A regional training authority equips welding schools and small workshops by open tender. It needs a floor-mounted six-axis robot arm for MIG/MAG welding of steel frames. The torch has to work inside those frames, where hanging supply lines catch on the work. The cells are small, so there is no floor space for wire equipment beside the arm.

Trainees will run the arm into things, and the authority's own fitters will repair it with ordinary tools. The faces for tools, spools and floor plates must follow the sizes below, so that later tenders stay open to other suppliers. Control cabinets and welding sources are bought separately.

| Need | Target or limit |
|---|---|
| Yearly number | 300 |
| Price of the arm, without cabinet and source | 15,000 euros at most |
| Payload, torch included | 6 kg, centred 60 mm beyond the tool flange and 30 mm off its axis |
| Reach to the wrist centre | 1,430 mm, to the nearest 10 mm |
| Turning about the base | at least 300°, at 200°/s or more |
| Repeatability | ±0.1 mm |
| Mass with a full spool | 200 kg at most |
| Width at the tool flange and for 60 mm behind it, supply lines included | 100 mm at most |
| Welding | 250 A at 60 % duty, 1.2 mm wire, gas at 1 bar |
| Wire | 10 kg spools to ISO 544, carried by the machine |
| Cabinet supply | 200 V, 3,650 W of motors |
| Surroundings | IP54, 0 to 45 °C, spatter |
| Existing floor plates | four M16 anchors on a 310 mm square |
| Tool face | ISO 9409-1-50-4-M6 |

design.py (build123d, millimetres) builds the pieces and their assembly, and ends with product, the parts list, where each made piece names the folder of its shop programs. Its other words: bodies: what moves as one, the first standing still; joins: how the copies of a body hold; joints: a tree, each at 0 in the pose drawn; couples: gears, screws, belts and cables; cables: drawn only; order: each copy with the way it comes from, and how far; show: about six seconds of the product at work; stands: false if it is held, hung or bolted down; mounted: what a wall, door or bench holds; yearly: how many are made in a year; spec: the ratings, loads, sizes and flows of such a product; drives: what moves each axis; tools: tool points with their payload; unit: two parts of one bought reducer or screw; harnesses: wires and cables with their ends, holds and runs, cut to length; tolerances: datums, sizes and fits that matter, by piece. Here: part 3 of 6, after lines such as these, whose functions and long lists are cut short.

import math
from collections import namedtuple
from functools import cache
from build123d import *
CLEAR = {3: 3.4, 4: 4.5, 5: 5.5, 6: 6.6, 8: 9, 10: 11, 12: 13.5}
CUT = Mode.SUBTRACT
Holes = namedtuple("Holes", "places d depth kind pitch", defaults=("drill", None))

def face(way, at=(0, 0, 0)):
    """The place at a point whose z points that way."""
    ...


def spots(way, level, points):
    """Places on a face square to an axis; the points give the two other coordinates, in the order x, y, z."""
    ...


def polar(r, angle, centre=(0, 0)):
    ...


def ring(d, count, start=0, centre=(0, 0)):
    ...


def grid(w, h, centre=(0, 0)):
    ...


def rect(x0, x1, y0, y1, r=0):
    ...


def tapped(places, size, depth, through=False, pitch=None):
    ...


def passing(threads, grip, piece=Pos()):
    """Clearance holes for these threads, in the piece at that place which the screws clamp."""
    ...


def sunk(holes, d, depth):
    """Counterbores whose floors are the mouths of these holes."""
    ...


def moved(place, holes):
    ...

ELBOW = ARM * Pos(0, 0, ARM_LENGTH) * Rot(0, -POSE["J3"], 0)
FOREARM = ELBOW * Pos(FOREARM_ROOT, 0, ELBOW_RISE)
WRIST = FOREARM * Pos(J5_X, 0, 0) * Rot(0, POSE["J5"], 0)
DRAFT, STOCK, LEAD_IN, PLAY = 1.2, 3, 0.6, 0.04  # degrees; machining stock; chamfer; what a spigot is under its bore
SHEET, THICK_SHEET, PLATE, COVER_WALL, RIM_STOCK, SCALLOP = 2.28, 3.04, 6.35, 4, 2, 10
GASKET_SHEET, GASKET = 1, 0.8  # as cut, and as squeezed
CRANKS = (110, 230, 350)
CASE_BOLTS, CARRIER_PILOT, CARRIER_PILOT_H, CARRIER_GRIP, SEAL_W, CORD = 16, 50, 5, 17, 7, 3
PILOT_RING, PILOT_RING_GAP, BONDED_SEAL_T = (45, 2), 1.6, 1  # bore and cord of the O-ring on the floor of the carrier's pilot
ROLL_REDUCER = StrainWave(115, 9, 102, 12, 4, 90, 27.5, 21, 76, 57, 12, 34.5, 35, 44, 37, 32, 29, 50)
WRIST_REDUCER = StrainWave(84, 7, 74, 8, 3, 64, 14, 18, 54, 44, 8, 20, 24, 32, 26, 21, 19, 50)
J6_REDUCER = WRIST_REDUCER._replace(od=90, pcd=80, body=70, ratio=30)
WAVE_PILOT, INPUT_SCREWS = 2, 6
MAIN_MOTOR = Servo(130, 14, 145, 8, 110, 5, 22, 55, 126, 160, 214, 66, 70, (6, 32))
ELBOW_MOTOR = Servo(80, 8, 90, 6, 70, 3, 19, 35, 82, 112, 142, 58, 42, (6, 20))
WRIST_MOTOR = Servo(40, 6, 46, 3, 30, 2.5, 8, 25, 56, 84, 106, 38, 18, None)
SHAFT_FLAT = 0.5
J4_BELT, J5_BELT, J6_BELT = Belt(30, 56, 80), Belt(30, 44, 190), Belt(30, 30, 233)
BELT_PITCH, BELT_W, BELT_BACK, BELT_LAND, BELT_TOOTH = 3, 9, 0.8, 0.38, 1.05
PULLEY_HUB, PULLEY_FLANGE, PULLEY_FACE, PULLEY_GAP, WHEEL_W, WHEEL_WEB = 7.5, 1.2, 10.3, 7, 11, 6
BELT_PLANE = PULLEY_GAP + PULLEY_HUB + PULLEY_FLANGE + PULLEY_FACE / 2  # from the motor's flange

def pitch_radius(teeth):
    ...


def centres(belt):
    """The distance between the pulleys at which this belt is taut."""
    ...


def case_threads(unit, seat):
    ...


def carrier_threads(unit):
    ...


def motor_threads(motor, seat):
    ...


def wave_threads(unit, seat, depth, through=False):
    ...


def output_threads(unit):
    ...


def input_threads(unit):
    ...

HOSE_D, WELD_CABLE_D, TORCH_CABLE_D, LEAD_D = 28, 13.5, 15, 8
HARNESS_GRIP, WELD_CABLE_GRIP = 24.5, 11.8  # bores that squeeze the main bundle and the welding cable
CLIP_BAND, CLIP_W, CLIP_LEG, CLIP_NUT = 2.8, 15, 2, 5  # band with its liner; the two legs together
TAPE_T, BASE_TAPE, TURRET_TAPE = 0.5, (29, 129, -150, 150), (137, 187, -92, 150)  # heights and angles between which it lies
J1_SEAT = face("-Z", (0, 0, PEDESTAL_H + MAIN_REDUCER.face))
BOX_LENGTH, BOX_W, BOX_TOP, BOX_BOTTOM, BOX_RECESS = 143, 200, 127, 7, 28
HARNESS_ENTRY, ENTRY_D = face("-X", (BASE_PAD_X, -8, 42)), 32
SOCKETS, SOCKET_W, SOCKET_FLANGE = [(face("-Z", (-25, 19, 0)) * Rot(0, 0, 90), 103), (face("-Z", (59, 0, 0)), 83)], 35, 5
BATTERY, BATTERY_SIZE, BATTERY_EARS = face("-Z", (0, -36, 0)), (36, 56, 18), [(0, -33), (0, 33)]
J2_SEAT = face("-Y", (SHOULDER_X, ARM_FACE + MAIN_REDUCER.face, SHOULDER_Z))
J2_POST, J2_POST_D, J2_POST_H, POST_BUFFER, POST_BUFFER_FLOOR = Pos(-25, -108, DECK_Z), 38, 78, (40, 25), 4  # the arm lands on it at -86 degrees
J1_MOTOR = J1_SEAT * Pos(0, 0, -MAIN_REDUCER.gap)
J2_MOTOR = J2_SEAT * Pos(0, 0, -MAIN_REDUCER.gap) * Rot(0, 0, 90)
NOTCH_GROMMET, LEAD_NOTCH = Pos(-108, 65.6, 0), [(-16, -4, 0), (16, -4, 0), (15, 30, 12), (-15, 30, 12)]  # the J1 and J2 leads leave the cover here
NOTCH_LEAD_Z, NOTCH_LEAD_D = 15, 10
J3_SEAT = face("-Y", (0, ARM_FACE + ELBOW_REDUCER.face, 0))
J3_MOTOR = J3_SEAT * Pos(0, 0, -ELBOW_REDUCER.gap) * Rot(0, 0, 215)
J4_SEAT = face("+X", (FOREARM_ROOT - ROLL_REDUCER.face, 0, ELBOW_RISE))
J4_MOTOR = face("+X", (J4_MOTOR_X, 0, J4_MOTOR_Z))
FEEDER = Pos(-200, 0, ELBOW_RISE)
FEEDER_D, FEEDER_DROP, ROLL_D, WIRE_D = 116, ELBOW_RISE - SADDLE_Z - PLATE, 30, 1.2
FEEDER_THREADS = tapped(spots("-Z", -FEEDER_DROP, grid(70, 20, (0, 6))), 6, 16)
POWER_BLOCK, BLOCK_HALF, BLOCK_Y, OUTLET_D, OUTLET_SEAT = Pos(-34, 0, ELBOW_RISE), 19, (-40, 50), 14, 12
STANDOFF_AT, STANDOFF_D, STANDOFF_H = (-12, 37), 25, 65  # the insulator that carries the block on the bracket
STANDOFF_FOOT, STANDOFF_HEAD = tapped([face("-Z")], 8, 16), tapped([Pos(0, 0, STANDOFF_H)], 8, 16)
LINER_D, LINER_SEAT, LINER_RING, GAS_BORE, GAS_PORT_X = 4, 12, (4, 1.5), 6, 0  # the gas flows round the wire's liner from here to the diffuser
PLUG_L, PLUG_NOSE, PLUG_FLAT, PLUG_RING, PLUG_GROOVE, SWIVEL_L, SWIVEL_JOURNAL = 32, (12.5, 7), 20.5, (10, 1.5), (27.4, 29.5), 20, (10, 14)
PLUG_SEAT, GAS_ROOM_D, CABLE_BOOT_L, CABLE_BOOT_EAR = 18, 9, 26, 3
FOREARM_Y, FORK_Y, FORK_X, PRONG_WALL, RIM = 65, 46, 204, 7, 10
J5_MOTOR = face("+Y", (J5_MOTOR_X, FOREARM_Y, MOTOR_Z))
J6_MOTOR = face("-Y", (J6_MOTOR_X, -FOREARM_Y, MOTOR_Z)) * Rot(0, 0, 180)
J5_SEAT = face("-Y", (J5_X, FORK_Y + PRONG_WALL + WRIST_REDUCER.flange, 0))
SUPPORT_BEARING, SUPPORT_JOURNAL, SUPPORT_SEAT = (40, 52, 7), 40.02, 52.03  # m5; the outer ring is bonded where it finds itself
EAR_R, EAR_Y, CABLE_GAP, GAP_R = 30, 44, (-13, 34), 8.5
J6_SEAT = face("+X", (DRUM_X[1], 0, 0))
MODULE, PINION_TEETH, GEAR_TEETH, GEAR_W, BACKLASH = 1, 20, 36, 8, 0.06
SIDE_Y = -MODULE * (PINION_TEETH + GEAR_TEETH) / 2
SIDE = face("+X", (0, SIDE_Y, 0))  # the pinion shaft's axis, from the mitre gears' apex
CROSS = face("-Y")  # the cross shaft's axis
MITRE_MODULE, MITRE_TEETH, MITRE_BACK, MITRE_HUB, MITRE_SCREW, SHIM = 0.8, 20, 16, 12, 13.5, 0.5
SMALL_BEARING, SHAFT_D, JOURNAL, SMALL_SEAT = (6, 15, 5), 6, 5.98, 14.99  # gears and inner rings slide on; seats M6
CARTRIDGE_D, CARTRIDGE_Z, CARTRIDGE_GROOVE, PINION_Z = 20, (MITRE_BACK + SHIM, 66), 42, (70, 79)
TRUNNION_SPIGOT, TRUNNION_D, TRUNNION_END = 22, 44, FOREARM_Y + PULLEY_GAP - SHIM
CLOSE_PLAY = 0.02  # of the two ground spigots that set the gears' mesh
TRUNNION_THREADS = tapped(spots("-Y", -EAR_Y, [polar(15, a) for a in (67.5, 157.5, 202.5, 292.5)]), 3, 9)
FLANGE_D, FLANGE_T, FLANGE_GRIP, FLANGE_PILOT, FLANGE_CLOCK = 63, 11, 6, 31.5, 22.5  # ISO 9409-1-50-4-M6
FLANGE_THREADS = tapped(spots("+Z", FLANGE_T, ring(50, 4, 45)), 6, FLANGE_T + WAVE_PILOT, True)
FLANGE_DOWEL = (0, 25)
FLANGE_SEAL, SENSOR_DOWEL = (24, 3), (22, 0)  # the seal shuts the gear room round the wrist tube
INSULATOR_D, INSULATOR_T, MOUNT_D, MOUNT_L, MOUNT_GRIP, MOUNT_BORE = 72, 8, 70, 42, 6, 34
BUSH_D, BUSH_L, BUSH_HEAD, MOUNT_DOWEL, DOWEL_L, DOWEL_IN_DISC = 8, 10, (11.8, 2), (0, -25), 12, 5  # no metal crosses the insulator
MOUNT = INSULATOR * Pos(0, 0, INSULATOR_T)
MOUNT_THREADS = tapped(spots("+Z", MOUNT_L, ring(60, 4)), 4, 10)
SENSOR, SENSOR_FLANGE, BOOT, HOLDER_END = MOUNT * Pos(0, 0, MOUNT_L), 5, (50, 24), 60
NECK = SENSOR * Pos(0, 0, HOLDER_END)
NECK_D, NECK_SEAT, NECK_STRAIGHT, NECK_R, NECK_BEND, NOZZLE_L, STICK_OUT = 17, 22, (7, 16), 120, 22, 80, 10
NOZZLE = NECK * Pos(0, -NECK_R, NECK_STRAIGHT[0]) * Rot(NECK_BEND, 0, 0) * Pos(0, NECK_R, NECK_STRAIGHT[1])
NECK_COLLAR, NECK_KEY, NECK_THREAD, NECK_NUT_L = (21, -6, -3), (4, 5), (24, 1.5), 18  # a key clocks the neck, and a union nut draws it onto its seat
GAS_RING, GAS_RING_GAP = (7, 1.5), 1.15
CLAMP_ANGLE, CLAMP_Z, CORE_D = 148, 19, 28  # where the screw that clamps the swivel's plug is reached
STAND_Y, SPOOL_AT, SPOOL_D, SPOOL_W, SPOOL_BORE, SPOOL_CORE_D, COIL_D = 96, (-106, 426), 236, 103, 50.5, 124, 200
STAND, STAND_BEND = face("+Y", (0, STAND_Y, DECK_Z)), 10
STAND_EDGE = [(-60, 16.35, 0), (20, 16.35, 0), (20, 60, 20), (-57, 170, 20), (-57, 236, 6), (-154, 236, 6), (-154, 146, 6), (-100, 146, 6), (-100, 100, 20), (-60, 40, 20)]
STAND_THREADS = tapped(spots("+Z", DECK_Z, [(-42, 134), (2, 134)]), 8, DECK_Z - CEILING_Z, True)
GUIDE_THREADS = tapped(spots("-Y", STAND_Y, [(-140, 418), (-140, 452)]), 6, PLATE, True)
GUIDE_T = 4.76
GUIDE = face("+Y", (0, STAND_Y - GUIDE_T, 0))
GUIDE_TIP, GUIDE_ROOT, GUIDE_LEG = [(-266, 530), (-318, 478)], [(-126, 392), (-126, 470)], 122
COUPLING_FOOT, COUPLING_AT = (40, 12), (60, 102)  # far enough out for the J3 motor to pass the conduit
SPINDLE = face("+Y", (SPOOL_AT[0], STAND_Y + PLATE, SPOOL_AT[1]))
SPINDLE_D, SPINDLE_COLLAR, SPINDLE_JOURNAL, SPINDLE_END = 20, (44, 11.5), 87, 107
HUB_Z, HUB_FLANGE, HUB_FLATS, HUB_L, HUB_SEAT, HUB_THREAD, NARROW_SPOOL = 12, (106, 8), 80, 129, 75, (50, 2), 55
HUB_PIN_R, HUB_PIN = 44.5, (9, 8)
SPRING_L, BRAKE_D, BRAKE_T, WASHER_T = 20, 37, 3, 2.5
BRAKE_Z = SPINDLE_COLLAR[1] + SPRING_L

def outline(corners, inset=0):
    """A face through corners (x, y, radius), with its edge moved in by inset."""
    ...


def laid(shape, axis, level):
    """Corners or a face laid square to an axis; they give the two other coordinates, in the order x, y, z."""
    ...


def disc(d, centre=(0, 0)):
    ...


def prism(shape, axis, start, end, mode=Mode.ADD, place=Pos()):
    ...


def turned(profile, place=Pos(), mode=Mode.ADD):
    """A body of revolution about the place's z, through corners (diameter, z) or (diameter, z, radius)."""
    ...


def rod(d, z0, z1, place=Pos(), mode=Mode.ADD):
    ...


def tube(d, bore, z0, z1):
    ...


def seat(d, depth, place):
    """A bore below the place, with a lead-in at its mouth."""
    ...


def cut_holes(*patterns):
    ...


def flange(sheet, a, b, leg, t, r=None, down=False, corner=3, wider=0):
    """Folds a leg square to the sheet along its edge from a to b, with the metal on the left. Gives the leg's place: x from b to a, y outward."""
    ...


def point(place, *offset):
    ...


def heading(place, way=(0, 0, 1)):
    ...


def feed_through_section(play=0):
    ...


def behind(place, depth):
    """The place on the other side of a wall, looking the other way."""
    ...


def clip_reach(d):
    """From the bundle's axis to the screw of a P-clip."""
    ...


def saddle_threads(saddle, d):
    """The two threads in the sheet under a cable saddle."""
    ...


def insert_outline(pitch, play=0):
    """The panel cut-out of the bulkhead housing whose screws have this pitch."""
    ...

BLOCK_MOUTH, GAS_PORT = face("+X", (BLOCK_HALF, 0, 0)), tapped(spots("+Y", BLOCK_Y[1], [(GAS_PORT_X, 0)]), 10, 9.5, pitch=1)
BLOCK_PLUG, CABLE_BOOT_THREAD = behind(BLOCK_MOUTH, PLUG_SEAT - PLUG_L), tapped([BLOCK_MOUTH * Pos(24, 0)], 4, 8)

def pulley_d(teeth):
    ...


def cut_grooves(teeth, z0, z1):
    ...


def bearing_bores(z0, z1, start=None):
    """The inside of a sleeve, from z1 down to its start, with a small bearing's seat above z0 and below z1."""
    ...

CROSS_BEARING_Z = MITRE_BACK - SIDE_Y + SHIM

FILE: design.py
TRUNNION = [(TRUNNION_SPIGOT - 1, EAR_Y - 3), (TRUNNION_SPIGOT - CLOSE_PLAY, EAR_Y - 2.5), (TRUNNION_SPIGOT - CLOSE_PLAY, EAR_Y), (SUPPORT_BEARING[0] - 1, EAR_Y),
            (SUPPORT_JOURNAL, EAR_Y + 1), (SUPPORT_JOURNAL, FORK_Y + SUPPORT_BEARING[2]), (TRUNNION_D, FORK_Y + SUPPORT_BEARING[2]),
            (TRUNNION_D, TRUNNION_END - 1), (TRUNNION_D - 2, TRUNNION_END), *bearing_bores(CROSS_BEARING_Z, TRUNNION_END, EAR_Y - 3)]
TRUNNION_HOLES = passing(TRUNNION_THREADS, TRUNNION_END - EAR_Y, CROSS)


def make_trunnion():
    with BuildPart() as trunnion:
        turned(TRUNNION)
        cut_holes(TRUNNION_HOLES)
    return trunnion.part


CARTRIDGE = [(CARTRIDGE_D - 0.8, CARTRIDGE_Z[0]), (CARTRIDGE_D - CLOSE_PLAY, CARTRIDGE_Z[0] + 1), (CARTRIDGE_D - CLOSE_PLAY, CARTRIDGE_Z[1] - 0.5), (CARTRIDGE_D - 1, CARTRIDGE_Z[1]),
             *bearing_bores(*CARTRIDGE_Z)]
CARTRIDGE_NECK = (CARTRIDGE_D - 2, CARTRIDGE_GROOVE - 2.5, CARTRIDGE_GROOVE + 2.5)  # takes the set screw


def make_pinion_sleeve():
    with BuildPart() as sleeve:
        turned(CARTRIDGE)
        turned(tube(CARTRIDGE_D, *CARTRIDGE_NECK), mode=CUT)
    return sleeve.part


CROSS_SHAFT_Z = (6 - SIDE_Y, 91)
CROSS_SHAFT = [(0, CROSS_SHAFT_Z[0]), (SHAFT_D - 1, CROSS_SHAFT_Z[0]), (JOURNAL, CROSS_SHAFT_Z[0] + 0.5), (JOURNAL, CROSS_SHAFT_Z[1] - 0.5), (SHAFT_D - 1, CROSS_SHAFT_Z[1]), (0, CROSS_SHAFT_Z[1])]
CROSS_FLATS, FLAT_L = (MITRE_SCREW - SIDE_Y, FOREARM_Y + PULLEY_GAP + PULLEY_HUB / 2), 5


def cut_flat(z):
    prism(rect(SHAFT_D / 2 - SHAFT_FLAT, SHAFT_D, -SHAFT_D, SHAFT_D), "Z", z - FLAT_L / 2, z + FLAT_L / 2, CUT)


def make_cross_shaft():
    with BuildPart() as shaft:
        turned(CROSS_SHAFT)
        for z in CROSS_FLATS:
            cut_flat(z)
    return shaft.part


def half_tooth(teeth, r, module=MODULE):
    """Half the angle, in degrees, that an involute tooth spans at radius r."""
    pitch_r, pressure = module * teeth / 2, math.radians(20)
    here = math.acos(min(pitch_r * math.cos(pressure) / r, 1))
    return math.degrees((math.pi * module / 2 - BACKLASH) / (2 * pitch_r) + math.tan(pressure) - pressure - math.tan(here) + here)


def spur_teeth(teeth, z0, z1):
    r = MODULE * teeth / 2
    radii = (r - 1.25 * MODULE, r * math.cos(math.radians(20)), r + 0.2 * MODULE, r + MODULE)
    edges = []
    for k in range(teeth):
        rise, fall = ([polar(q, k * 360 / teeth + side * half_tooth(teeth, q)) for q in radii] for side in (-1, 1))
        following = polar(radii[0], (k + 1) * 360 / teeth - half_tooth(teeth, radii[0]))
        edges += [Edge.make_line(*rise[:2]), Edge.make_three_point_arc(*rise[1:]), Edge.make_line(rise[3], fall[3]),
                  Edge.make_three_point_arc(*fall[:0:-1]), Edge.make_line(fall[1], fall[0]), Edge.make_line(fall[0], following)]
    prism(Face(Wire(edges)), "Z", z0, z1)


PINION_STEM = [(0, 6), (SHAFT_D - 1, 6), (JOURNAL, 6.5), (JOURNAL, CARTRIDGE_Z[1]), (8.5, CARTRIDGE_Z[1]), (8.5, PINION_Z[0] - 2), (12.5, PINION_Z[0])]


def make_pinion_shaft():
    with BuildPart() as shaft:
        turned([*PINION_STEM, (0, PINION_Z[0])])
        spur_teeth(PINION_TEETH, *PINION_Z)
        cut_flat(MITRE_SCREW)
    return shaft.part


GEAR_HOLES = Holes(spots("+Z", GEAR_W, ring(J6_REDUCER.in_pcd, INPUT_SCREWS)), 3.2, GEAR_W)
GEAR_BORE = [(J6_REDUCER.spigot, GEAR_W), (J6_REDUCER.spigot, 0.3), (J6_REDUCER.spigot + 0.6, 0)]


def make_hollow_gear():
    with BuildPart() as gear:
        spur_teeth(GEAR_TEETH, 0, GEAR_W)
        turned([(0, GEAR_W), *GEAR_BORE, (0, 0)], mode=CUT)
        cut_holes(GEAR_HOLES)
    return gear.part


TOOL_FLANGE = [(J6_REDUCER.bore + 1, 0), (J6_REDUCER.output, 0), (J6_REDUCER.output, 0.4 - WAVE_PILOT), (J6_REDUCER.output + 0.8, -WAVE_PILOT), (FLANGE_D, -WAVE_PILOT),
               (FLANGE_D, FLANGE_T - 0.5), (FLANGE_D - 1, FLANGE_T), (FLANGE_PILOT + 1, FLANGE_T), (FLANGE_PILOT, FLANGE_T - 0.5), (FLANGE_PILOT, 5),
               (FLANGE_SEAL[0] + 1, 5), (FLANGE_SEAL[0], 4.5), (FLANGE_SEAL[0], 1), (J6_REDUCER.bore + 1, 1)]
FLANGE_PASSES = Holes(spots("+Z", FLANGE_GRIP, ring(J6_REDUCER.out_pcd, J6_REDUCER.out_screws, FLANGE_CLOCK)), CLEAR[4], FLANGE_GRIP)
FLANGE_HOLES = [FLANGE_PASSES, sunk(FLANGE_PASSES, 8, FLANGE_T - FLANGE_GRIP), FLANGE_THREADS, Holes(spots("+Z", FLANGE_T, [FLANGE_DOWEL]), 6, FLANGE_T + WAVE_PILOT, "ream")]


def make_tool_flange():
    with BuildPart() as tool_flange:
        turned(TOOL_FLANGE)
        cut_holes(*FLANGE_HOLES)
    return tool_flange.part


INSULATING_DISC = [(20, -4), (FLANGE_PILOT - 1, -4), (FLANGE_PILOT - 0.1, -3.5), (FLANGE_PILOT - 0.1, 0), (INSULATOR_D, 0), (INSULATOR_D, INSULATOR_T),
                   (MOUNT_BORE - 0.1, INSULATOR_T), (MOUNT_BORE - 0.1, INSULATOR_T + 2.5), (MOUNT_BORE - 1, INSULATOR_T + 3), (20, INSULATOR_T + 3)]
INSULATOR_HOLES = [passing(FLANGE_THREADS, INSULATOR_T, Pos(0, 0, FLANGE_T))._replace(d=BUSH_D + 0.2), Holes(spots("+Z", INSULATOR_T, [FLANGE_DOWEL, MOUNT_DOWEL]), 6, INSULATOR_T, "ream")]


def make_insulating_disc():
    with BuildPart() as insulator:
        turned(INSULATING_DISC)
        cut_holes(*INSULATOR_HOLES)
    return insulator.part


TORCH_MOUNT = [(MOUNT_BORE, 0), (MOUNT_D - 2, 0), (MOUNT_D, 1), (MOUNT_D, MOUNT_L - 0.5), (MOUNT_D - 1, MOUNT_L), (MOUNT_BORE + 1, MOUNT_L), (MOUNT_BORE, MOUNT_L - 0.5)]
MOUNT_PASSES = passing(FLANGE_THREADS, MOUNT_GRIP, Pos(0, 0, FLANGE_T))._replace(d=BUSH_D + 0.2)
MOUNT_WINDOW = Holes([Rot(0, 0, CLAMP_ANGLE) * face("+X", (MOUNT_D / 2, 0, CLAMP_Z))], 12, 20)
MOUNT_HOLES = [MOUNT_PASSES, sunk(MOUNT_PASSES, BUSH_HEAD[0] + 0.2, MOUNT_L - MOUNT_GRIP), MOUNT_THREADS,
               Holes(spots("-Z", 0, [MOUNT_DOWEL]), 6, DOWEL_L - DOWEL_IN_DISC + 1, "ream blind"), Holes(spots("+Z", MOUNT_L, [SENSOR_DOWEL]), 4, 7, "ream blind")]


def make_torch_mount():
    with BuildPart() as mount:
        turned(TORCH_MOUNT)
        cut_holes(*MOUNT_HOLES, MOUNT_WINDOW)
    return mount.part


# ================================================================ spool stand
SPINDLE_THREAD = tapped([face("-Z")], 10, 20)
STAND_HOLES = [passing(STAND_THREADS, PLATE, STAND), moved(STAND.inverse(), GUIDE_THREADS), passing(moved(SPINDLE, SPINDLE_THREAD), PLATE, STAND)]


def make_spool_stand():
    with BuildPart() as stand:
        edge = [(x, -z, r) for x, z, r in STAND_EDGE]
        prism(edge, "Z", 0, PLATE)
        flange(Pos(), edge[1][:2], edge[0][:2], 36, PLATE, STAND_BEND, corner=10)  # foot
        cut_holes(*STAND_HOLES)
    return stand.part


GUIDE_END = [(x, -z) for x, z in GUIDE_TIP]
GUIDE_FLANGE = Plane((*GUIDE_END[0], 2 * GUIDE_T), x_dir=Vector(GUIDE_END[1]) - Vector(GUIDE_END[0])).location * Rot(90, 0, 0) * Pos(0, 0, -2 * GUIDE_T)
COUPLING_THREAD = tapped([GUIDE_FLANGE * Pos(*COUPLING_AT) * Rot(180, 0, 0)], 12, GUIDE_T, True, 1)
GUIDE_HOLES = [passing(GUIDE_THREADS, GUIDE_T, GUIDE), COUPLING_THREAD]


def make_guide_arm():
    with BuildPart() as guide:
        prism([*GUIDE_END, *[(x, -z, 4) for x, z in GUIDE_ROOT]], "Z", 0, GUIDE_T)
        flange(Pos(), GUIDE_END[1], GUIDE_END[0], GUIDE_LEG, GUIDE_T, corner=8)
        cut_holes(*GUIDE_HOLES)
    return guide.part


SPOOL_SPINDLE = [(0, 0), (SPINDLE_COLLAR[0], 0), (SPINDLE_COLLAR[0], SPINDLE_COLLAR[1]), (SPINDLE_D - 0.15, SPINDLE_COLLAR[1]), (SPINDLE_D - 0.15, SPINDLE_JOURNAL - 1),
                 (SPINDLE_D - 2, SPINDLE_JOURNAL), (12, SPINDLE_JOURNAL), (12, SPINDLE_END - 1.5), (9, SPINDLE_END), (0, SPINDLE_END)]
SPINDLE_THREAD_L = 18


def make_spool_spindle():
    with BuildPart() as spindle:
        turned(SPOOL_SPINDLE)
        cut_holes(SPINDLE_THREAD)
    return spindle.part


HUB_BARREL, HUB_RECESS = HUB_FLANGE[1] + NARROW_SPOOL - 3, BRAKE_Z + BRAKE_T - HUB_Z
SPOOL_HUB = [(SPINDLE_D, HUB_RECESS + 0.5), (SPINDLE_D + 1, HUB_RECESS), (BRAKE_D + 1, HUB_RECESS), (BRAKE_D + 1, 0), (HUB_FLANGE[0], 0), HUB_FLANGE, (HUB_THREAD[0], HUB_FLANGE[1]),
             (HUB_THREAD[0], HUB_L - 1.5), (HUB_THREAD[0] - 3, HUB_L), (32, HUB_L), (32, HUB_SEAT), (SPINDLE_D, HUB_SEAT)]
HUB_PIN_THREAD = tapped(spots("+Z", HUB_FLANGE[1], [(HUB_PIN_R, 0)]), 5, HUB_FLANGE[1], True)


def make_spool_hub():
    with BuildPart() as spool_hub:
        turned(SPOOL_HUB)
        prism(grid(2 * HUB_FLANGE[0], HUB_FLATS), "Z", 0, HUB_L, Mode.INTERSECT)
        cut_holes(HUB_PIN_THREAD)
    return spool_hub.part


SPOOL_NUT = [(HUB_THREAD[0], 0), (74, 0), (74, 14), (70, 16), (HUB_THREAD[0], 16)]


def make_spool_nut():
    with BuildPart() as nut:
        turned(SPOOL_NUT)
    return nut.part


SPRING_D, SPRING_WIRE, SPRING_FREE = 28, 3, 25  # presses with 88 N


def make_brake_spring():
    with BuildPart() as spring:
        turned(tube(SPRING_D, SPRING_D - 2 * SPRING_WIRE, 0, SPRING_L))
    return spring.part


# ================================================================ bought parts
CAP_HEAD = {3: (5.5, 2.5), 4: (7, 3), 5: (8.5, 4), 6: (10, 5), 8: (13, 6), 10: (16, 8)}  # diameter, key
BUTTON_HEAD = {3: (5.7, 2), 4: (7.6, 2.5), 5: (9.5, 3), 6: (10.5, 4)}


def hexagon(across_flats):
    return ring(across_flats / math.cos(math.radians(30)), 6)


@cache
def make_screw(standard, d, length):
    tip = [(0, -length), (0.8 * d, -length), (d, 0.1 * d - length), (d, 0)]
    with BuildPart() as screw:
        if standard == "ISO4762":
            (head, key), top = CAP_HEAD[d], d
            turned([*tip, (head, 0), (head, 0.9 * d), (0.9 * head, d), (0, d)])
        elif standard == "ISO7380":
            (head, key), top = BUTTON_HEAD[d], 0.55 * d
            turned([*tip, (head, 0), (head, 0.1 * d), (0.8 * head, 0.35 * d), (0.5 * head, top), (0, top)])
        else:
            key, top = d / 2, 0
            turned([*tip, (0, 0)])
        prism(hexagon(key), "Z", top - 0.4 * d, top, CUT)
    return screw.part


def round_part(profile):
    with BuildPart() as part:
        turned(profile)
    return part.part


def make_nut(d, across_flats, height, collar=0):
    with BuildPart() as nut:
        prism(hexagon(across_flats), "Z", 0, height)
        if collar:
            rod(0.9 * across_flats, height, height + collar)
        rod(d, 0, height + collar, mode=CUT)
    return nut.part


def make_cycloidal_case(unit):
    body, bore = unit.body - PLAY, unit.output + 1
    with BuildPart() as case:
        turned([(bore, -unit.spigot), (body - 2, -unit.spigot), (body, 1.5 - unit.spigot), (body, 0), (unit.od, 0), (unit.od, unit.flange), (body, unit.flange), (body, unit.front),
                (bore, unit.front), (bore, unit.flange), (bore - 10, unit.flange), (bore - 10, 0), (bore, 0)])  # the pin ring stands in between the main bearings
        turned(tube(unit.body, unit.body - 5, -9, -5), mode=CUT)  # O-ring groove
        cut_holes(passing(case_threads(unit, Pos()), unit.flange))
    return case.part


def make_cycloidal_carrier(unit, motor):
    back, step, pilot, waist = 2 - unit.spigot, motor.shaft_l + 6 - unit.gap, unit.face - CARRIER_PILOT_H - PILOT_RING_GAP, unit.output - 9.2
    with BuildPart() as carrier:
        turned([(unit.hub + 2, back), (unit.output, back), (unit.output, -0.1), (waist, -0.1), (waist, unit.flange + 0.1), (unit.output, unit.flange + 0.1), (unit.output, unit.face),
                (CARRIER_PILOT, unit.face), (CARRIER_PILOT, pilot), (23, pilot), (23, step), (unit.hub + 2, step)])
        cut_holes(carrier_threads(unit), Holes(spots("+Z", unit.face, ring((unit.output + CARRIER_PILOT) / 2, 3, CRANKS[0] + 60)), (unit.output - CARRIER_PILOT) / 2 - 8, 3))
    return carrier.part


def input_gear_end(unit):
    return unit.gap + unit.flange + 14


def make_input_gear(unit, motor):
    start, shoulder = motor.pilot_h + 1, motor.shaft_l + 4
    with BuildPart() as gear:
        turned([(0, start), (unit.hub, start), (unit.hub, shoulder - 3), (unit.hub - 3, shoulder), (0, shoulder)])
        spur_teeth(PINION_TEETH, shoulder, input_gear_end(unit))
        rod(motor.shaft, 0, motor.shaft_l, mode=CUT)
        prism(rect(0, motor.shaft / 2 + 2.8, -motor.key[0] / 2, motor.key[0] / 2), "Z", 0, motor.shaft_l, CUT)
        rod(CLEAR[6], 0, input_gear_end(unit), mode=CUT)
    return gear.part


def key_place(motor):
    return face("+X", (motor.shaft / 2 - 3.5, 0, motor.shaft_l - 3 - motor.key[1] / 2)) * Rot(0, 0, 90)


def make_key(motor):
    with BuildPart() as key:
        with BuildSketch():
            SlotOverall(motor.key[1], motor.key[0])
        extrude(amount=motor.key[0])
    return key.part


def power_socket(motor):
    """The mouth of the socket for the phases and the brake."""
    side, z = -motor.square / 2, -(motor.stator + motor.brake) / 2
    return {MAIN_MOTOR: face("+Z", (side - 17, 0, z + 20)), ELBOW_MOTOR: face("-X", (side - 14, 0, z)), WRIST_MOTOR: face("-Z", (side - 5.5, 0, -20))}[motor]


def encoder_socket(motor):
    if motor is WRIST_MOTOR:
        return face("+Z", (-motor.square / 2 - 5.5, 0, 12 - motor.length))
    return face("-X", (-motor.encoder / 2 - 10, 0, 18 - motor.length))


def motor_frame(motor, z0, z1):
    with BuildSketch(Plane.XY.offset(z0)) as section:
        Rectangle(motor.square, motor.square)
        chamfer(section.vertices(), 0.2 * motor.square)
        with PolarLocations(motor.pcd / 2, 4, 45):
            Circle(1.3 * motor.bolt, mode=CUT)
    extrude(section.sketch, z1 - z0)


def make_motor_stator(motor):
    half = motor.square / 2
    with BuildPart() as stator:
        prism(rect(-half, half, -half, half, motor.square / 16), "Z", -motor.flange, 0)
        motor_frame(motor, -motor.stator, -motor.flange)
        rod(motor.pilot - PLAY, 0, motor.pilot_h)
        rod(motor.rotor + 1, -motor.stator, -motor.flange - 4, mode=CUT)
        rod(motor.shaft + 0.1, -motor.stator, motor.pilot_h, mode=CUT)
        cut_holes(passing(motor_threads(motor, Pos()), motor.flange))
        if motor is WRIST_MOTOR:
            prism(rect(-5.5, 6, -7, 7, 1), "Z", -12, 0, place=power_socket(motor))
    return stator.part


def shaft_thread(motor):
    return tapped([Pos(0, 0, motor.shaft_l)], 6, 18)


def make_motor_rotor(motor):
    with BuildPart() as rotor:
        rod(motor.shaft, -motor.brake - 8, motor.shaft_l)
        rod(motor.rotor, 0.2 - motor.stator, -motor.flange - 4.2)
        if motor.key:
            add(key_place(motor) * make_key(motor), mode=CUT)
            cut_holes(shaft_thread(motor))
        else:
            prism(rect(motor.shaft / 2 - SHAFT_FLAT, motor.shaft, -4, 4), "Z", 6, motor.shaft_l, CUT)
    return rotor.part


def make_motor_brake(motor):
    with BuildPart() as brake:
        motor_frame(motor, -motor.brake, -motor.stator)
        chamfer(brake.faces().sort_by(Axis.Z)[-1].edges(), 0.8)
        rod(motor.shaft + 0.1, -motor.brake, -motor.stator, mode=CUT)
        if motor.key:
            rod(25 if motor is MAIN_MOTOR else 19, -15, 0, power_socket(motor))
        if motor is MAIN_MOTOR:
            prism(rect(-14, 18, -14, 14, 5), "Z", -32, -8, place=power_socket(motor))
    return brake.part


def make_motor_encoder(motor):
    with BuildPart() as encoder:
        turned([(0, -motor.length), (motor.encoder, -motor.length, 3), (motor.encoder, -motor.brake), (motor.shaft + 1, -motor.brake), (motor.shaft + 1, -motor.brake - 9), (0, -motor.brake - 9)])
        if motor.key:
            for at in ring(motor.encoder, 4, 45):  # flutes over the cap's own screws
                prism(disc(0.22 * motor.encoder, at), "Z", -motor.length, -motor.brake - 8, CUT)
            if motor is MAIN_MOTOR:
                for z in (10, 24):  # two sunk panels in the cap's side
                    prism(rect(-14, 2, z - motor.length, z + 11 - motor.length, 2), "Y", motor.encoder / 2 - 5, motor.encoder, CUT)
            rod(14, -12, 0, encoder_socket(motor))
            prism(rect(-12, 12, -10, 12, 3), "Z", -14, -7, place=encoder_socket(motor))
        else:
            prism(rect(-5.5, 9, -7, 7, 1), "Z", -9, 0, place=encoder_socket(motor))
    return encoder.part


def make_wave_housing(unit):
    body, top = unit.body - PLAY, unit.face - 2 * WAVE_PILOT
    with BuildPart() as housing:
        turned([(unit.shaft + 0.2, -unit.depth), (body - 1.6, -unit.depth), (body, 0.8 - unit.depth), (body, 0), (unit.od, 0), (unit.od, unit.flange), (body, unit.flange),
                (body, top - 0.8), (body - 1.6, top), (unit.output + 0.2, top), (unit.output + 0.2, 2), (unit.shaft + 0.2, 2)])
        cut_holes(passing(wave_threads(unit, Pos(), 0), unit.flange))
    return housing.part


def make_wave_output(unit):
    d = unit.output - PLAY
    with BuildPart() as output:
        turned([(unit.shaft + 0.9, 2.2), (d, 2.2), (d, unit.face - 0.5), (d - 1, unit.face), (unit.shaft + 0.9, unit.face)])
        cut_holes(output_threads(unit))
    return output.part


def make_wave_input(unit):
    spigot, end, step = unit.spigot - PLAY, -unit.tail - WAVE_PILOT, -unit.depth - 0.4
    with BuildPart() as shaft:
        turned([(unit.bore, end), (spigot, end), (spigot, -unit.tail), (unit.input, -unit.tail), (unit.input, step), (unit.shaft, step), (unit.shaft, unit.flange), (unit.bore, unit.flange)])
        cut_holes(input_threads(unit)._replace(kind="flat"))
    return shaft.part


def hub_screw(hub_d, bore, size, z):
    return tapped([face("+X", (hub_d / 2, 0, z))], size, (hub_d - bore) / 2 + 1, True)


MOTOR_PULLEY_SCREW, CROSS_PULLEY_SCREW = hub_screw(20, WRIST_MOTOR.shaft, 4, PULLEY_HUB / 2), hub_screw(16, SHAFT_D, 4, PULLEY_HUB / 2)
MITRE_GEAR_SCREW = hub_screw(MITRE_HUB, SHAFT_D, 3, MITRE_SCREW)


def make_flanged_pulley(teeth, bore, screw):
    od, hub_d = pulley_d(teeth), 2 * screw.places[0].position.X
    z0, z1 = PULLEY_HUB + PULLEY_FLANGE, PULLEY_HUB + PULLEY_FLANGE + PULLEY_FACE
    with BuildPart() as pulley:
        turned([(bore, 0), (hub_d, 0), (hub_d, PULLEY_HUB), (od + 4, PULLEY_HUB), (od + 4, z0), (od, z0), (od, z1), (od + 4, z1), (od + 4, z1 + PULLEY_FLANGE), (bore, z1 + PULLEY_FLANGE)])
        cut_grooves(teeth, z0, z1)
        cut_holes(screw)
    return pulley.part


def belt_track(belt, groove):
    """Radii, lean and length of the straight runs, and where along the belt a tooth lies if the driven pulley has a groove at that angle."""
    r1, r2 = pitch_radius(belt.driver), pitch_radius(belt.driven)
    lean = math.asin((r1 - r2) / centres(belt))
    run = centres(belt) * math.cos(lean)
    return r1, r2, lean, run, (run + r2 * (math.pi / 2 - lean - math.radians(groove))) % BELT_PITCH


def make_belt(belt, groove):
    (r1, r2, lean, run, first), span = belt_track(belt, groove), centres(belt)
    wrap = r2 * (math.pi - 2 * lean)

    def at(s, h):
        s %= belt.teeth * BELT_PITCH
        if s < run:
            return (r1 + h) * math.sin(lean) + s * math.cos(lean), (r1 + h) * math.cos(lean) - s * math.sin(lean)
        if s <= run + wrap:
            return polar(r2 + h, 90 - math.degrees(lean + (s - run) / r2), (span, 0))
        if s <= 2 * run + wrap:
            x, y = at(2 * run + wrap - s, h)
            return x, -y
        return polar(r1 + h, math.degrees(lean - (s - 2 * run - wrap) / r1) - 90)

    tooth = [(-1, 0), (-0.5, BELT_TOOTH), (0.5, BELT_TOOTH), (1, 0)]
    inside = [at(first + k * BELT_PITCH + s, -BELT_LAND - depth) for k in range(belt.teeth) for s, depth in tooth]
    a, b, c, d = (at(s, BELT_BACK) for s in (0, run, run + wrap, 2 * run + wrap))
    back = Wire([Edge.make_line(a, b), Edge.make_three_point_arc(b, (span + r2 + BELT_BACK, 0), c), Edge.make_line(c, d), Edge.make_three_point_arc(d, (-r1 - BELT_BACK, 0), a)])
    with BuildPart() as band:
        extrude(Face(back, [Wire.make_polygon(inside)]), BELT_W, dir=(0, 0, 1), clean=False)
    return band.part


def make_mitre_gear():
    r, m, toe = MITRE_MODULE * MITRE_TEETH / 2, MITRE_MODULE, 0.7

    def heel(height, across=0):  # a point on the back cone, that far above the pitch cone
        return Vector(r + height * math.sqrt(0.5), across, r - height * math.sqrt(0.5))

    flank = [(-1.4 * m, 0.9 * m), (-0.6 * m, 0.86 * m), (0, 0.72 * m), (m, 0.28 * m)]
    section = [heel(h, -w) for h, w in flank] + [heel(h, w) for h, w in flank[::-1]]
    root, rim = heel(-1.2 * m), heel(-2.5 * m)
    with BuildPart() as gear:
        turned([(SHAFT_D, toe * root.Z), (2 * toe * root.X, toe * root.Z), (2 * root.X, root.Z), (2 * rim.X, rim.Z), (MITRE_HUB, rim.Z), (MITRE_HUB, MITRE_BACK), (SHAFT_D, MITRE_BACK)])
        with PolarLocations(0, MITRE_TEETH):
            add(Solid.make_loft([Wire.make_polygon([p * k for p in section]) for k in (toe + 0.01, 0.99)], ruled=True))
        cut_holes(MITRE_GEAR_SCREW)
    return gear.part


def make_bearing(size):
    """The inner and the outer ring."""
    bore, od, w = size
    between = bore + 0.32 * (od - bore)
    return [round_part([(seat_d, 0, 0.3), (race_d, 0), (race_d, w), (seat_d, w, 0.3)]) for seat_d, race_d in ((bore, between), (od, between + 0.4))]


def make_shaft_seal(unit):
    od = unit.seal + 0.2  # press allowance of the rubber case
    return round_part([(od, 0), (od, SEAL_W), (unit.seal - 4, SEAL_W), (unit.seal - 4, 2), (unit.hub + 6, 2), (unit.hub + 5, 6), (unit.hub + 1, 6), (unit.hub, 5), (unit.hub + 3, 0)])


def make_o_ring(bore, cord):
    with BuildPart() as o_ring:
        Torus((bore + cord) / 2, cord / 2)
    return o_ring.part


def make_p_clip(d, bore, nut=False):
    axis, reach = d / 2 + CLIP_BAND, clip_reach(d)
    with BuildPart() as clip:
        with BuildSketch(Plane.XZ):
            with Locations((0, axis)):
                Circle(axis)
            Rectangle(reach + 7, CLIP_LEG, align=Align.MIN)
            with Locations((0, axis)):
                Circle(bore / 2, mode=CUT)
        extrude(amount=CLIP_W / 2, both=True)
        rod(6.4, 0, CLIP_LEG, Pos(reach, 0), CUT)
        if nut:
            turned(tube(11, 6, CLIP_LEG, CLIP_LEG + CLIP_NUT), Pos(reach, 0))
    return clip.part


def make_saddle(bore):
    axis = bore / 2 + CLIP_BAND
    with BuildPart() as saddle:
        with BuildSketch(Plane.XZ):
            Rectangle(2 * clip_reach(bore) + 12, CLIP_LEG, align=(Align.CENTER, Align.MIN))
            Rectangle(2 * axis, axis, align=(Align.CENTER, Align.MIN))
            with Locations((0, axis)):
                Circle(axis)
                Circle(bore / 2, mode=CUT)
        extrude(amount=CLIP_W / 2, both=True)
        cut_holes(passing(saddle_threads(Pos(), bore), CLIP_LEG))
    return saddle.part


def make_glide_tape(wall, z0, z1, start, end):
    """wall gives the diameter that the tape lies on, at each height."""
    section = [(wall(z0) / 2, z0), (wall(z1) / 2, z1), (wall(z1) / 2 - TAPE_T, z1), (wall(z0) / 2 - TAPE_T, z0)]
    with BuildPart() as tape:
        revolve(Rot(0, 0, start) * laid(section, "Y", 0), Axis.Z, end - start)
    return tape.part


HARNESS_GROMMET = [(HARNESS_GRIP, -4), (ENTRY_D + 5, -4), (ENTRY_D + 5, 0), (ENTRY_D, 0), (ENTRY_D, SHEET), (ENTRY_D + 5, SHEET), (ENTRY_D + 5, SHEET + 4), (HARNESS_GRIP, SHEET + 4)]


def make_notch_grommet():
    with BuildPart() as grommet:
        prism(LEAD_NOTCH, "Y", -2.5, 2.5)
        for lip in (-4.5, 2.5):
            prism(outline(LEAD_NOTCH, -3), "Y", lip, lip + 2)
        split(bisect_by=Plane.XY)
        prism(disc(NOTCH_LEAD_D, (0, NOTCH_LEAD_Z)), "Y", -5, 5, CUT)
    return grommet.part

POST_BUFFER_SECTION = [(CLEAR[10], 0), (POST_BUFFER[0], 0), (*POST_BUFFER, 4), (17, POST_BUFFER[1]), (17, POST_BUFFER_FLOOR), (CLEAR[10], POST_BUFFER_FLOOR)]


def make_buffer(d, h, stud, stud_l):
    return round_part([(0, -stud_l), (stud, -stud_l), (stud, 0), (d, 0), (d, h, 2), (0, h)])


def make_gland(thread, bore, across_flats, height, stem=10):
    with BuildPart() as gland:
        turned([(0, -stem), (thread, -stem), (thread, 0), (across_flats - 1, 0), (across_flats - 1, height, 2), (0, height)])
        prism(hexagon(across_flats), "Z", 1, 6)
        rod(bore, -stem, height, mode=CUT)
    return gland.part


SOCKET_BACK = 16


def make_panel_socket(pitch):
    with BuildPart() as socket:
        prism([(*p, 4) for p in grid(SOCKET_W + 8, pitch + 10)], "Z", 0, SOCKET_FLANGE)
        prism([(*p, 4) for p in grid(SOCKET_W + 8, pitch - 10)], "Z", SOCKET_FLANGE, BOX_RECESS - 2)
        prism([(*p, 2) for p in grid(SOCKET_W, pitch - 18)], "Z", 14, BOX_RECESS, CUT)
        prism(insert_outline(pitch, 1), "Z", -SOCKET_BACK, 0)
        with Locations((0, 0, 14)), GridLocations(5, pitch // 11, 6, 7):
            Cylinder(1.2, 10, mode=CUT)
        cut_holes(Holes(spots("+Z", SOCKET_FLANGE, grid(32, pitch)), CLEAR[4], SOCKET_FLANGE))
    return socket.part


SHROUD_IN, CLAMP_OUT = 30, 11  # the mouths of the collets
TERMINAL_GRIP = (26, 40)  # the gland grips the cable ahead of its collet
TERMINAL_GLAND = [(34, 4), (34, 14), (22, TERMINAL_GRIP[1] + 4), (WELD_CABLE_GRIP + 4, TERMINAL_GRIP[1] + 4), (WELD_CABLE_GRIP, TERMINAL_GRIP[1]), (WELD_CABLE_GRIP, TERMINAL_GRIP[0]),
                  (20, TERMINAL_GRIP[0]), (20, CLAMP_OUT)]


def make_feed_through(socket):
    """An insulated M28 bush with two shrouded collets inside, and a bayonet socket or a third collet outside; no live metal shows."""
    outside = [(34, 22, 3), (13, 22), (13, 4), (0, 4)] if socket else [(34, 4), (20, CLAMP_OUT), (WELD_CABLE_D + 1, CLAMP_OUT), (WELD_CABLE_D + 1, CLAMP_OUT - 1), (0, CLAMP_OUT - 1)]
    with BuildPart() as bush:
        turned([(0, 0), (34, 0), *outside])
        prism(feed_through_section(), "Z", -SHROUD_IN, 0)
        rod(24, -SHROUD_IN, 1 - SHROUD_IN, mode=CUT)
    return bush.part


GAS_ELBOW_MOUTH = face("-X", (-18, 0, 12))


def make_gas_elbow():
    with BuildPart() as fitting:
        turned([(0, -8), (10, -8), (10, 0), (12, 0), (12, 19, 3), (0, 19)])
        prism(hexagon(14), "Z", 0, 5)
        rod(11, -16, 0, GAS_ELBOW_MOUTH)
        rod(4, -8, 14.5, mode=CUT)
        rod(3.8, -18, 0, GAS_ELBOW_MOUTH, CUT)
    return fitting.part


SHOCK_SOCKET = face("+X", (16, 0, 19))


def make_cable_boot():
    with BuildPart() as boot:
        turned([(0, 0), (20, 0), (20, CABLE_BOOT_L, 1), (0, CABLE_BOOT_L)])
        prism(rect(0, 29, -5, 5, 4), "Z", 0, CABLE_BOOT_EAR)
        rod(8, -8, 0, SHOCK_SOCKET)
        seat(TORCH_CABLE_D + 0.3, CABLE_BOOT_L, Pos(0, 0, CABLE_BOOT_L))
        cut_holes(passing(CABLE_BOOT_THREAD, CABLE_BOOT_EAR, BLOCK_MOUTH))
    return boot.part


def make_standoff():
    with BuildPart() as standoff:
        rod(STANDOFF_D, 0, STANDOFF_H)
        prism(hexagon(STANDOFF_D + 1), "Z", 22, STANDOFF_H - 22)
        cut_holes(STANDOFF_FOOT, STANDOFF_HEAD)
    return standoff.part


def make_battery():
    w, length, h = BATTERY_SIZE
    with BuildPart() as battery:
        prism([(*p, 4) for p in grid(w, length)], "Z", 0, h)
        prism([(*p, 4) for p in grid(12, length + 20)], "Z", 0, 3)
        cut_holes(Holes(spots("+Z", 3, BATTERY_EARS), CLEAR[3], 3))
    return battery.part


def make_eye_bolt():
    with BuildPart() as eye:
        turned([(0, -17), (8, -17), (8, 0), (20, 0), (18, 6), (0, 6)])
        with Locations((0, 0, 18)):
            Torus(13, 4, rotation=(90, 0, 0))
    return eye.part


ROLL_Z = ROLL_D / 2 + 0.35  # the two vees pinch the wire
LEVER_PIVOT, PRESSURE_STUD, PRESSURE_SPRING_L = (-30, 21), Pos(28, 0, 19), 13
FEED_AXLE, PRESSURE_AXLE = face("+Y", (0, 0, -ROLL_Z)), face("+Y", (0, 0, ROLL_Z))
FEEDER_SOCKET, FEEDER_GAS, FEEDER_INLET = face("+X", (42, 66, -34)), face("+X", (42, 44, -34)), -66
VALVE_OUTLET = face("+X", (42, BLOCK_Y[1] + GAS_ELBOW_MOUTH.position.Z, 0))
FEEDER_MOTOR_THREADS = tapped(spots("-Y", 24, [(-27, -29), (27, -29)]), 5, 10)
FEEDER_COVER_THREADS = tapped(spots("-Y", -12, [(-27, 4), (27, 4)]), 4, 6)
OUTLET_THREAD = tapped([face("+X", (-FEEDER_INLET, 0, 0))], 12, 10, True, 1)
INLET_THREAD = tapped([face("-X", (-FEEDER_D / 2 - 0.5, 0, 0))], 12, 10, True, 1)  # for the conduit's upper coupling
OUTLET_END = POWER_BLOCK.position.X - BLOCK_HALF + OUTLET_SEAT - FEEDER.position.X


def make_feeder_housing():
    with BuildPart() as housing:
        turned([(0, 8), (FEEDER_D - 10, 8), (FEEDER_D - 10, -8), (FEEDER_D, -8, 2), (FEEDER_D, 24, 4), (0, 24)], face("+Y"))
        prism([(-45, -FEEDER_DROP), (45, -FEEDER_DROP), (45, -58, 4), (30, -46), (-30, -46), (-45, -58, 4)], "Y", -11, 23)
        for side, port in ((-1, INLET_THREAD), (1, OUTLET_THREAD)):
            prism(rect(20 * side, 56 * side, -12, 12, 3), "Y", -12, 9)  # wire guides
            rod(18, 50 * side, port.places[0].position.X, face("+X"))
        prism(disc(5, LEVER_PIVOT), "Y", 3, 9)
        rod(4, -8, 22, PRESSURE_STUD)
        rod(3, FEEDER_INLET, -FEEDER_INLET, face("+X"), CUT)
        rod(10.1, 0, 24, FEED_AXLE, CUT)
        cut_holes(FEEDER_THREADS, FEEDER_COVER_THREADS, INLET_THREAD, OUTLET_THREAD, passing(FEEDER_MOTOR_THREADS, 16))
    return housing.part


def make_pressure_lever():
    with BuildPart() as lever:
        prism([(-36, 16, 4), (-12, 16, 0), (-8, 9, 3), (8, 9, 3), (12, 16, 0), (34, 16, 0), (34, 26, 3), (-36, 26, 4)], "Y", 5.2, 8)
        prism(grid(12, 12), "Z", -3, 0, place=PRESSURE_STUD)
        turned([(0, -6.5), (13, -6.5), (13, -5.2), (10, -5.2), (10, 6), (0, 6)], PRESSURE_AXLE)
        prism(disc(5.05, LEVER_PIVOT), "Y", 0, 9, CUT)
        rod(5, -3, 0, PRESSURE_STUD, CUT)
    return lever.part


def make_feeder_cover():
    with BuildPart() as cover:
        prism([(0, -42, 8), (46, -13, 8), (38, 22, 14), (0, 36, 30), (-38, 22, 14), (-46, -13, 8)], "Y", -15, -12)
        cut_holes(Holes(spots("-Y", -15, [(0, 13)]), 9, 3), passing(FEEDER_COVER_THREADS, 3))
    return cover.part


def make_feeder_motor():
    with BuildPart() as motor:
        turned([(0, 24), (76, 24), (76, 78, 4), (58, 78), (58, 150, 5), (0, 150)], FEED_AXLE)
        rod(14, -16, 0, FEEDER_SOCKET)
        for port in (FEEDER_GAS, VALVE_OUTLET):
            rod(12, -16, 0, port)
        cut_holes(FEEDER_MOTOR_THREADS)
    return motor.part


def make_outlet_tube():
    root = -FEEDER_INLET
    liner = [(LINER_D + 0.1, OUTLET_END), (LINER_D + 0.1, OUTLET_END - LINER_SEAT), (1.6, OUTLET_END - LINER_SEAT)]
    return round_part([(1.6, root - 10), (12, root - 10), (12, root), (OUTLET_D, root), (OUTLET_D, OUTLET_END), *liner])


def make_roll(bore, axle):
    groove = [(ROLL_D, -5), (ROLL_D, -0.6), (ROLL_D - 0.6, 0), (ROLL_D, 0.6), (ROLL_D, 5)]
    return round_part([(bore, -5), *groove, *([(10, 5), (10, axle), (0, axle)] if axle else [(bore, 5)])])


def make_spool():
    w = SPOOL_W
    with BuildPart() as spool:
        turned([(SPOOL_BORE, 0), (SPOOL_D, 0, 2), (SPOOL_D, 5), (SPOOL_CORE_D, 5), (SPOOL_CORE_D, w - 5), (SPOOL_D, w - 5), (SPOOL_D, w, 2), (SPOOL_BORE, w)])
        with BuildSketch():
            with Locations((0, 49), (0, -49)):
                Ellipse(29, 9)
            with Locations((HUB_PIN_R, 0)):
                Circle(5)
        extrude(amount=w, mode=CUT)
    return spool.part


# The welding current runs from the cable's swivel through plug, socket, braid and core to the neck. Jacket, liner and rocker insulate it from the arm.
SWIVEL_PLUG = MOUNT * Rot(0, 0, CLAMP_ANGLE) * Pos(0, 0, CLAMP_Z - PLUG_FLAT)
SWIVEL_RACE = (12, 3, 5)  # the collar that keeps the swivel in its plug
SWIVEL_JACKET = tube(TORCH_CABLE_D, 12, -SWIVEL_L, -0.1)
LINER_BORE, LINER_JOINT = 1.5, PLUG_L - 8  # the liners of cable and neck meet in the front plug's nose


def make_torch_swivel():
    with BuildPart() as swivel:
        turned([(GAS_BORE, -SWIVEL_L), (12, -SWIVEL_L), (12, -0.1), (SWIVEL_JOURNAL[0], -0.1), SWIVEL_JOURNAL, (GAS_BORE, SWIVEL_JOURNAL[1])])
        turned(tube(SWIVEL_RACE[0], GAS_BORE, *SWIVEL_RACE[1:]))
    return swivel.part


def make_swivel_plug():
    d, nose, shoulder, bore, floor = TORCH_CABLE_D - PLAY, PLUG_NOSE[0] - PLAY, PLUG_L - PLUG_NOSE[1], SWIVEL_JOURNAL[0] + 0.1, SWIVEL_JOURNAL[1] + 2
    with BuildPart() as swivel_plug:
        turned([(bore, 0), (d, 0), (d, shoulder - 0.5), (nose, shoulder), (nose, PLUG_L - 1), (nose - 1, PLUG_L), (LINER_D + 0.1, PLUG_L), (LINER_D + 0.1, floor), (bore, floor)])
        rod(SWIVEL_RACE[0] + 0.1, SWIVEL_RACE[1] - 0.05, SWIVEL_RACE[2] + 0.05, mode=CUT)
        turned(tube(d, PLUG_RING[0], *PLUG_GROOVE), mode=CUT)
        prism(rect(TORCH_CABLE_D / 2 - SHAFT_FLAT, d, -6, 6), "Z", PLUG_FLAT - 3.2, PLUG_FLAT + 3.2, CUT)
        cut_holes(Holes(spots("+Z", PLUG_L, ring(6.8, 8)), 1.5, PLUG_L - floor))  # the gas passes round the liners' guide
    return swivel_plug.part


def liner_ribs(z):
    """Three ribs centre a liner in the gas bore."""
    with BuildSketch(Plane.XY.offset(z)) as ribs:
        with PolarLocations(GAS_BORE / 2, 3, 60):
            Rectangle(GAS_BORE / 2, 1)
        Circle(GAS_BORE / 2, mode=Mode.INTERSECT)
    extrude(ribs.sketch, 6)


def make_liner_end(end):
    with BuildPart() as liner:
        turned(tube(LINER_D, LINER_BORE, -SWIVEL_L, end))
        liner_ribs(-10)
    return liner.part


# The socket is fast in the mount. A spring presses the rocker, which carries core and neck, onto its seat in the housing with 200 N:
# 18 N at the tip lifts it and opens the contact, and it then gives 10 degrees, 34 mm at the tip, while the braid bends
CORE_MOUTH, NECK_FLOOR, HOUSING_END = HOLDER_END + NECK_COLLAR[1] - 0.3, HOLDER_END - NECK_SEAT, HOLDER_END - NECK_NUT_L - 0.5
SOCKET_MOUTH, SOCKET_STEP, BRAID_Z, ROCKER_D, ROCKER_Z, SENSOR_CUP = -36, -18, (-8, 14), 34, (7, 12), (44, 15)
CORE_OUTSIDE = [(14, BRAID_Z[1]), (14, NECK_FLOOR - 4), (NECK_THREAD[0], NECK_FLOOR - 4)]
SENSOR_ROCKER = [(16, ROCKER_Z[0]), (ROCKER_D, ROCKER_Z[0]), (ROCKER_D, ROCKER_Z[1]), (21, ROCKER_Z[1]), (21, BOOT[1]), (40, BOOT[1]), (40, BOOT[1] + 10), (32, BOOT[1] + 14), (32, HOUSING_END),
                 (NECK_THREAD[0], HOUSING_END), *CORE_OUTSIDE[::-1], (16, BRAID_Z[1])]
SENSOR_BOOT = [(SENSOR_CUP[0], SENSOR_FLANGE), (BOOT[0], SENSOR_FLANGE), (*BOOT, 3), (34, BOOT[1]), (34, BOOT[1] - 1.2), (BOOT[0] - 2.4, BOOT[1] - 1.2, 1.8), (BOOT[0] - 2.4, SENSOR_CUP[1]), SENSOR_CUP]
SENSOR_SPRING = tube(31, 25, SOCKET_STEP + 2, ROCKER_Z[0])
PLUG_SCREW = hub_screw(CORE_D, TORCH_CABLE_D, 6, PLUG_FLAT)
SOCKET_SCREW = moved(SENSOR.inverse() * SWIVEL_PLUG, PLUG_SCREW)


def make_sensor_socket():
    floor = CLAMP_Z - PLUG_FLAT + PLUG_L - MOUNT_L
    step = floor - PLUG_NOSE[1] + 0.5
    with BuildPart() as socket:
        turned([(TORCH_CABLE_D, SOCKET_MOUTH + 1.5), (TORCH_CABLE_D + 1.5, SOCKET_MOUTH), (CORE_D, SOCKET_MOUTH), (CORE_D, SOCKET_STEP), (20, SOCKET_STEP), (20, BRAID_Z[0]), (GAS_BORE, BRAID_Z[0]),
                (GAS_BORE, floor + 2), (GAS_ROOM_D, floor + 2), (GAS_ROOM_D, floor), (PLUG_NOSE[0], floor), (PLUG_NOSE[0], step + 1), (TORCH_CABLE_D, step - 0.5)])
        cut_holes(SOCKET_SCREW)
    return socket.part


def make_sensor_core():
    recess = GAS_RING[0] + 2 * GAS_RING[1]
    with BuildPart() as core:
        turned([*CORE_OUTSIDE, (NECK_THREAD[0], CORE_MOUTH), (NECK_D + PLAY, CORE_MOUTH), (NECK_D + PLAY, NECK_FLOOR), (recess, NECK_FLOOR), (recess, NECK_FLOOR - GAS_RING_GAP),
                (GAS_BORE, NECK_FLOOR - GAS_RING_GAP), (GAS_BORE, BRAID_Z[1])])
        prism(rect(0, NECK_D, -NECK_KEY[0] / 2, NECK_KEY[0] / 2), "Z", CORE_MOUTH - NECK_KEY[1], CORE_MOUTH, CUT)
    return core.part


def make_sensor_liner():
    spigot, mouth, floor = MOUNT_BORE - PLAY, TORCH_CABLE_D + 2, SOCKET_STEP + 2
    with BuildPart() as liner:
        turned([(mouth, SOCKET_MOUTH), (CORE_D, SOCKET_MOUTH), (CORE_D, SOCKET_STEP), (20, SOCKET_STEP), (20, BRAID_Z[0]), (23, BRAID_Z[0]), (23, floor), (31.6, floor), (31.6, 1), (ROCKER_D + 3, 1),
                (ROCKER_D + 3, 0), (spigot, 0), (spigot, SOCKET_MOUTH - 1), (spigot - 2, SOCKET_MOUTH - 2), (mouth, SOCKET_MOUTH - 2)])
        rod(CLEAR[6], -1, 4, SOCKET_SCREW.places[0], CUT)
    return liner.part


def make_shock_sensor():
    room, lip = ROCKER_D + 3, ROCKER_D - 7
    with BuildPart() as sensor:
        turned([(room, 0), (MOUNT_D + 2, 0), (MOUNT_D + 2, SENSOR_FLANGE), (SENSOR_CUP[0], SENSOR_FLANGE), SENSOR_CUP, (lip, SENSOR_CUP[1]), (lip, ROCKER_Z[1]), (room, ROCKER_Z[1])])
        cut_holes(passing(MOUNT_THREADS, SENSOR_FLANGE, Pos(0, 0, MOUNT_L)), Holes(spots("-Z", 0, [SENSOR_DOWEL]), 4, SENSOR_FLANGE - 0.5, "flat"))
    return sensor.part


NECK_NUT = [(NECK_THREAD[0], -NECK_NUT_L), (32, -NECK_NUT_L), (32, -7), (25, 0), (NECK_D + 0.2, 0), (NECK_D + 0.2, NECK_COLLAR[2]), (NECK_COLLAR[0] + 0.4, NECK_COLLAR[2]),
            (NECK_COLLAR[0] + 0.4, NECK_COLLAR[1] + 0.5), (NECK_THREAD[0], NECK_COLLAR[1] + 0.5)]
NOZZLE_BUSH = [(14, 0), (19, 0), (19, 3), (17, 3), (17, 15), (14, 15)]
GAS_NOZZLE = [(17, 3), (19, 3), (19, NOZZLE_L - 18), (15, NOZZLE_L), (12, NOZZLE_L), (15.5, NOZZLE_L - 18), (15.5, 15), (17, 15)]
NECK_END, TIP_BACK = NECK.inverse() * NOZZLE, 48


def make_torch_neck():
    with BuildPart() as neck:
        turned(tube(NECK_D, GAS_BORE, -NECK_SEAT, NECK_STRAIGHT[0]))
        revolve(neck.faces().sort_by(Axis.Z)[-1], Axis((0, -NECK_R, NECK_STRAIGHT[0]), (1, 0, 0)), NECK_BEND)
        turned([(GAS_BORE, -NECK_STRAIGHT[1]), (NECK_D, -NECK_STRAIGHT[1]), (NECK_D, 0), (14, 0), (14, 10), (10, 10), (10, 0), (GAS_BORE, 0)], NECK_END)
        turned(tube(NECK_COLLAR[0], NECK_D, *NECK_COLLAR[1:]))
        prism(rect(4, NECK_COLLAR[0] / 2 - 0.3, 0.01 - NECK_KEY[0] / 2, NECK_KEY[0] / 2 - 0.01), "Z", NECK_COLLAR[1] - NECK_KEY[1], NECK_COLLAR[1])
    return neck.part


def make_neck_liner():
    with BuildPart() as liner:
        turned(tube(LINER_D, LINER_BORE, point(NECK.inverse() * SWIVEL_PLUG, 0, 0, LINER_JOINT).Z + 0.5, NECK_STRAIGHT[0]))
        revolve(liner.faces().sort_by(Axis.Z)[-1], Axis((0, -NECK_R, NECK_STRAIGHT[0]), (1, 0, 0)), NECK_BEND)
        turned(tube(LINER_D, LINER_BORE, -NECK_STRAIGHT[1], TIP_BACK), NECK_END)
        liner_ribs(-NECK_SEAT)
    return liner.part


def make_gas_diffuser():
    with BuildPart() as diffuser:
        turned([(GAS_BORE, 2), (10, 2), (10, 10), (12, 10), (12, 14), (11, 15), (11, 56), (6, 56), (6, 46), (LINER_D + 0.1, 46), (LINER_D + 0.1, 43), (GAS_BORE, 41)])
        cut_holes(Holes([face("+X", (6, 0, 34)), face("+Y", (0, 6, 39))], 2, 12))
    return diffuser.part


# ================================================================ where the pieces sit
def belt_drive(belt, motor, driven):
    """The belt's place, the angle of the driven pulley's first groove on it, and the place of the rotor, turned so that its pulley meshes."""
    x, y, _ = (motor.inverse() * driven).position
    place = motor * Rot(0, 0, math.degrees(math.atan2(y, x)))
    x, y, _ = heading(place.inverse() * driven, (1, 0, 0))
    groove = math.degrees(math.atan2(y, x))
    r1, _, lean, _, first = belt_track(belt, groove)
    return place * Pos(0, 0, BELT_PLANE - BELT_W / 2), groove, place * Rot(0, 0, 90 - math.degrees(lean + first / r1))


def under(cover):
    """The place of a cover's gasket, which is drawn as cut."""
    return cover * Pos(0, 0, -(GASKET + GASKET_SHEET) / 2)


J3_UNIT, J4_UNIT, J5_UNIT, J6_UNIT = ELBOW * J3_SEAT, ELBOW * J4_SEAT, FOREARM * J5_SEAT, WRIST * J6_SEAT
J4_PULLEY, J5_PULLEY, HOLLOW_GEAR = behind(J4_UNIT, ROLL_REDUCER.tail), behind(J5_UNIT, WRIST_REDUCER.tail), behind(J6_UNIT, J6_REDUCER.tail)
CROSS_PULLEY = WRIST * CROSS * Pos(0, 0, FOREARM_Y + PULLEY_GAP)
MITRE_GEARS = [WRIST * CROSS * Pos(0, 0, -SIDE_Y), WRIST * SIDE * Rot(0, 0, 180 / MITRE_TEETH)]
MAIN_SEATS, MAIN_MOTORS, J3_DRIVE = [J1_SEAT, J2_SEAT], [J1_MOTOR, J2_MOTOR], ELBOW * J3_MOTOR
WRIST_MOTORS = [ELBOW * J4_MOTOR, FOREARM * J5_MOTOR, FOREARM * J6_MOTOR]
BELTS, GROOVES, WRIST_ROTORS = zip(*map(belt_drive, (J4_BELT, J5_BELT, J6_BELT), WRIST_MOTORS, (J4_PULLEY, J5_PULLEY, CROSS_PULLEY)))
MOTOR_PULLEYS = [rotor * Pos(0, 0, PULLEY_GAP) for rotor in WRIST_ROTORS]
SMALL_BEARINGS = [WRIST * axis * Pos(0, 0, z) for axis, z in ((CROSS, CROSS_BEARING_Z), (CROSS, TRUNNION_END - SMALL_BEARING[2]), (SIDE, CARTRIDGE_Z[0]), (SIDE, CARTRIDGE_Z[1] - SMALL_BEARING[2]))]
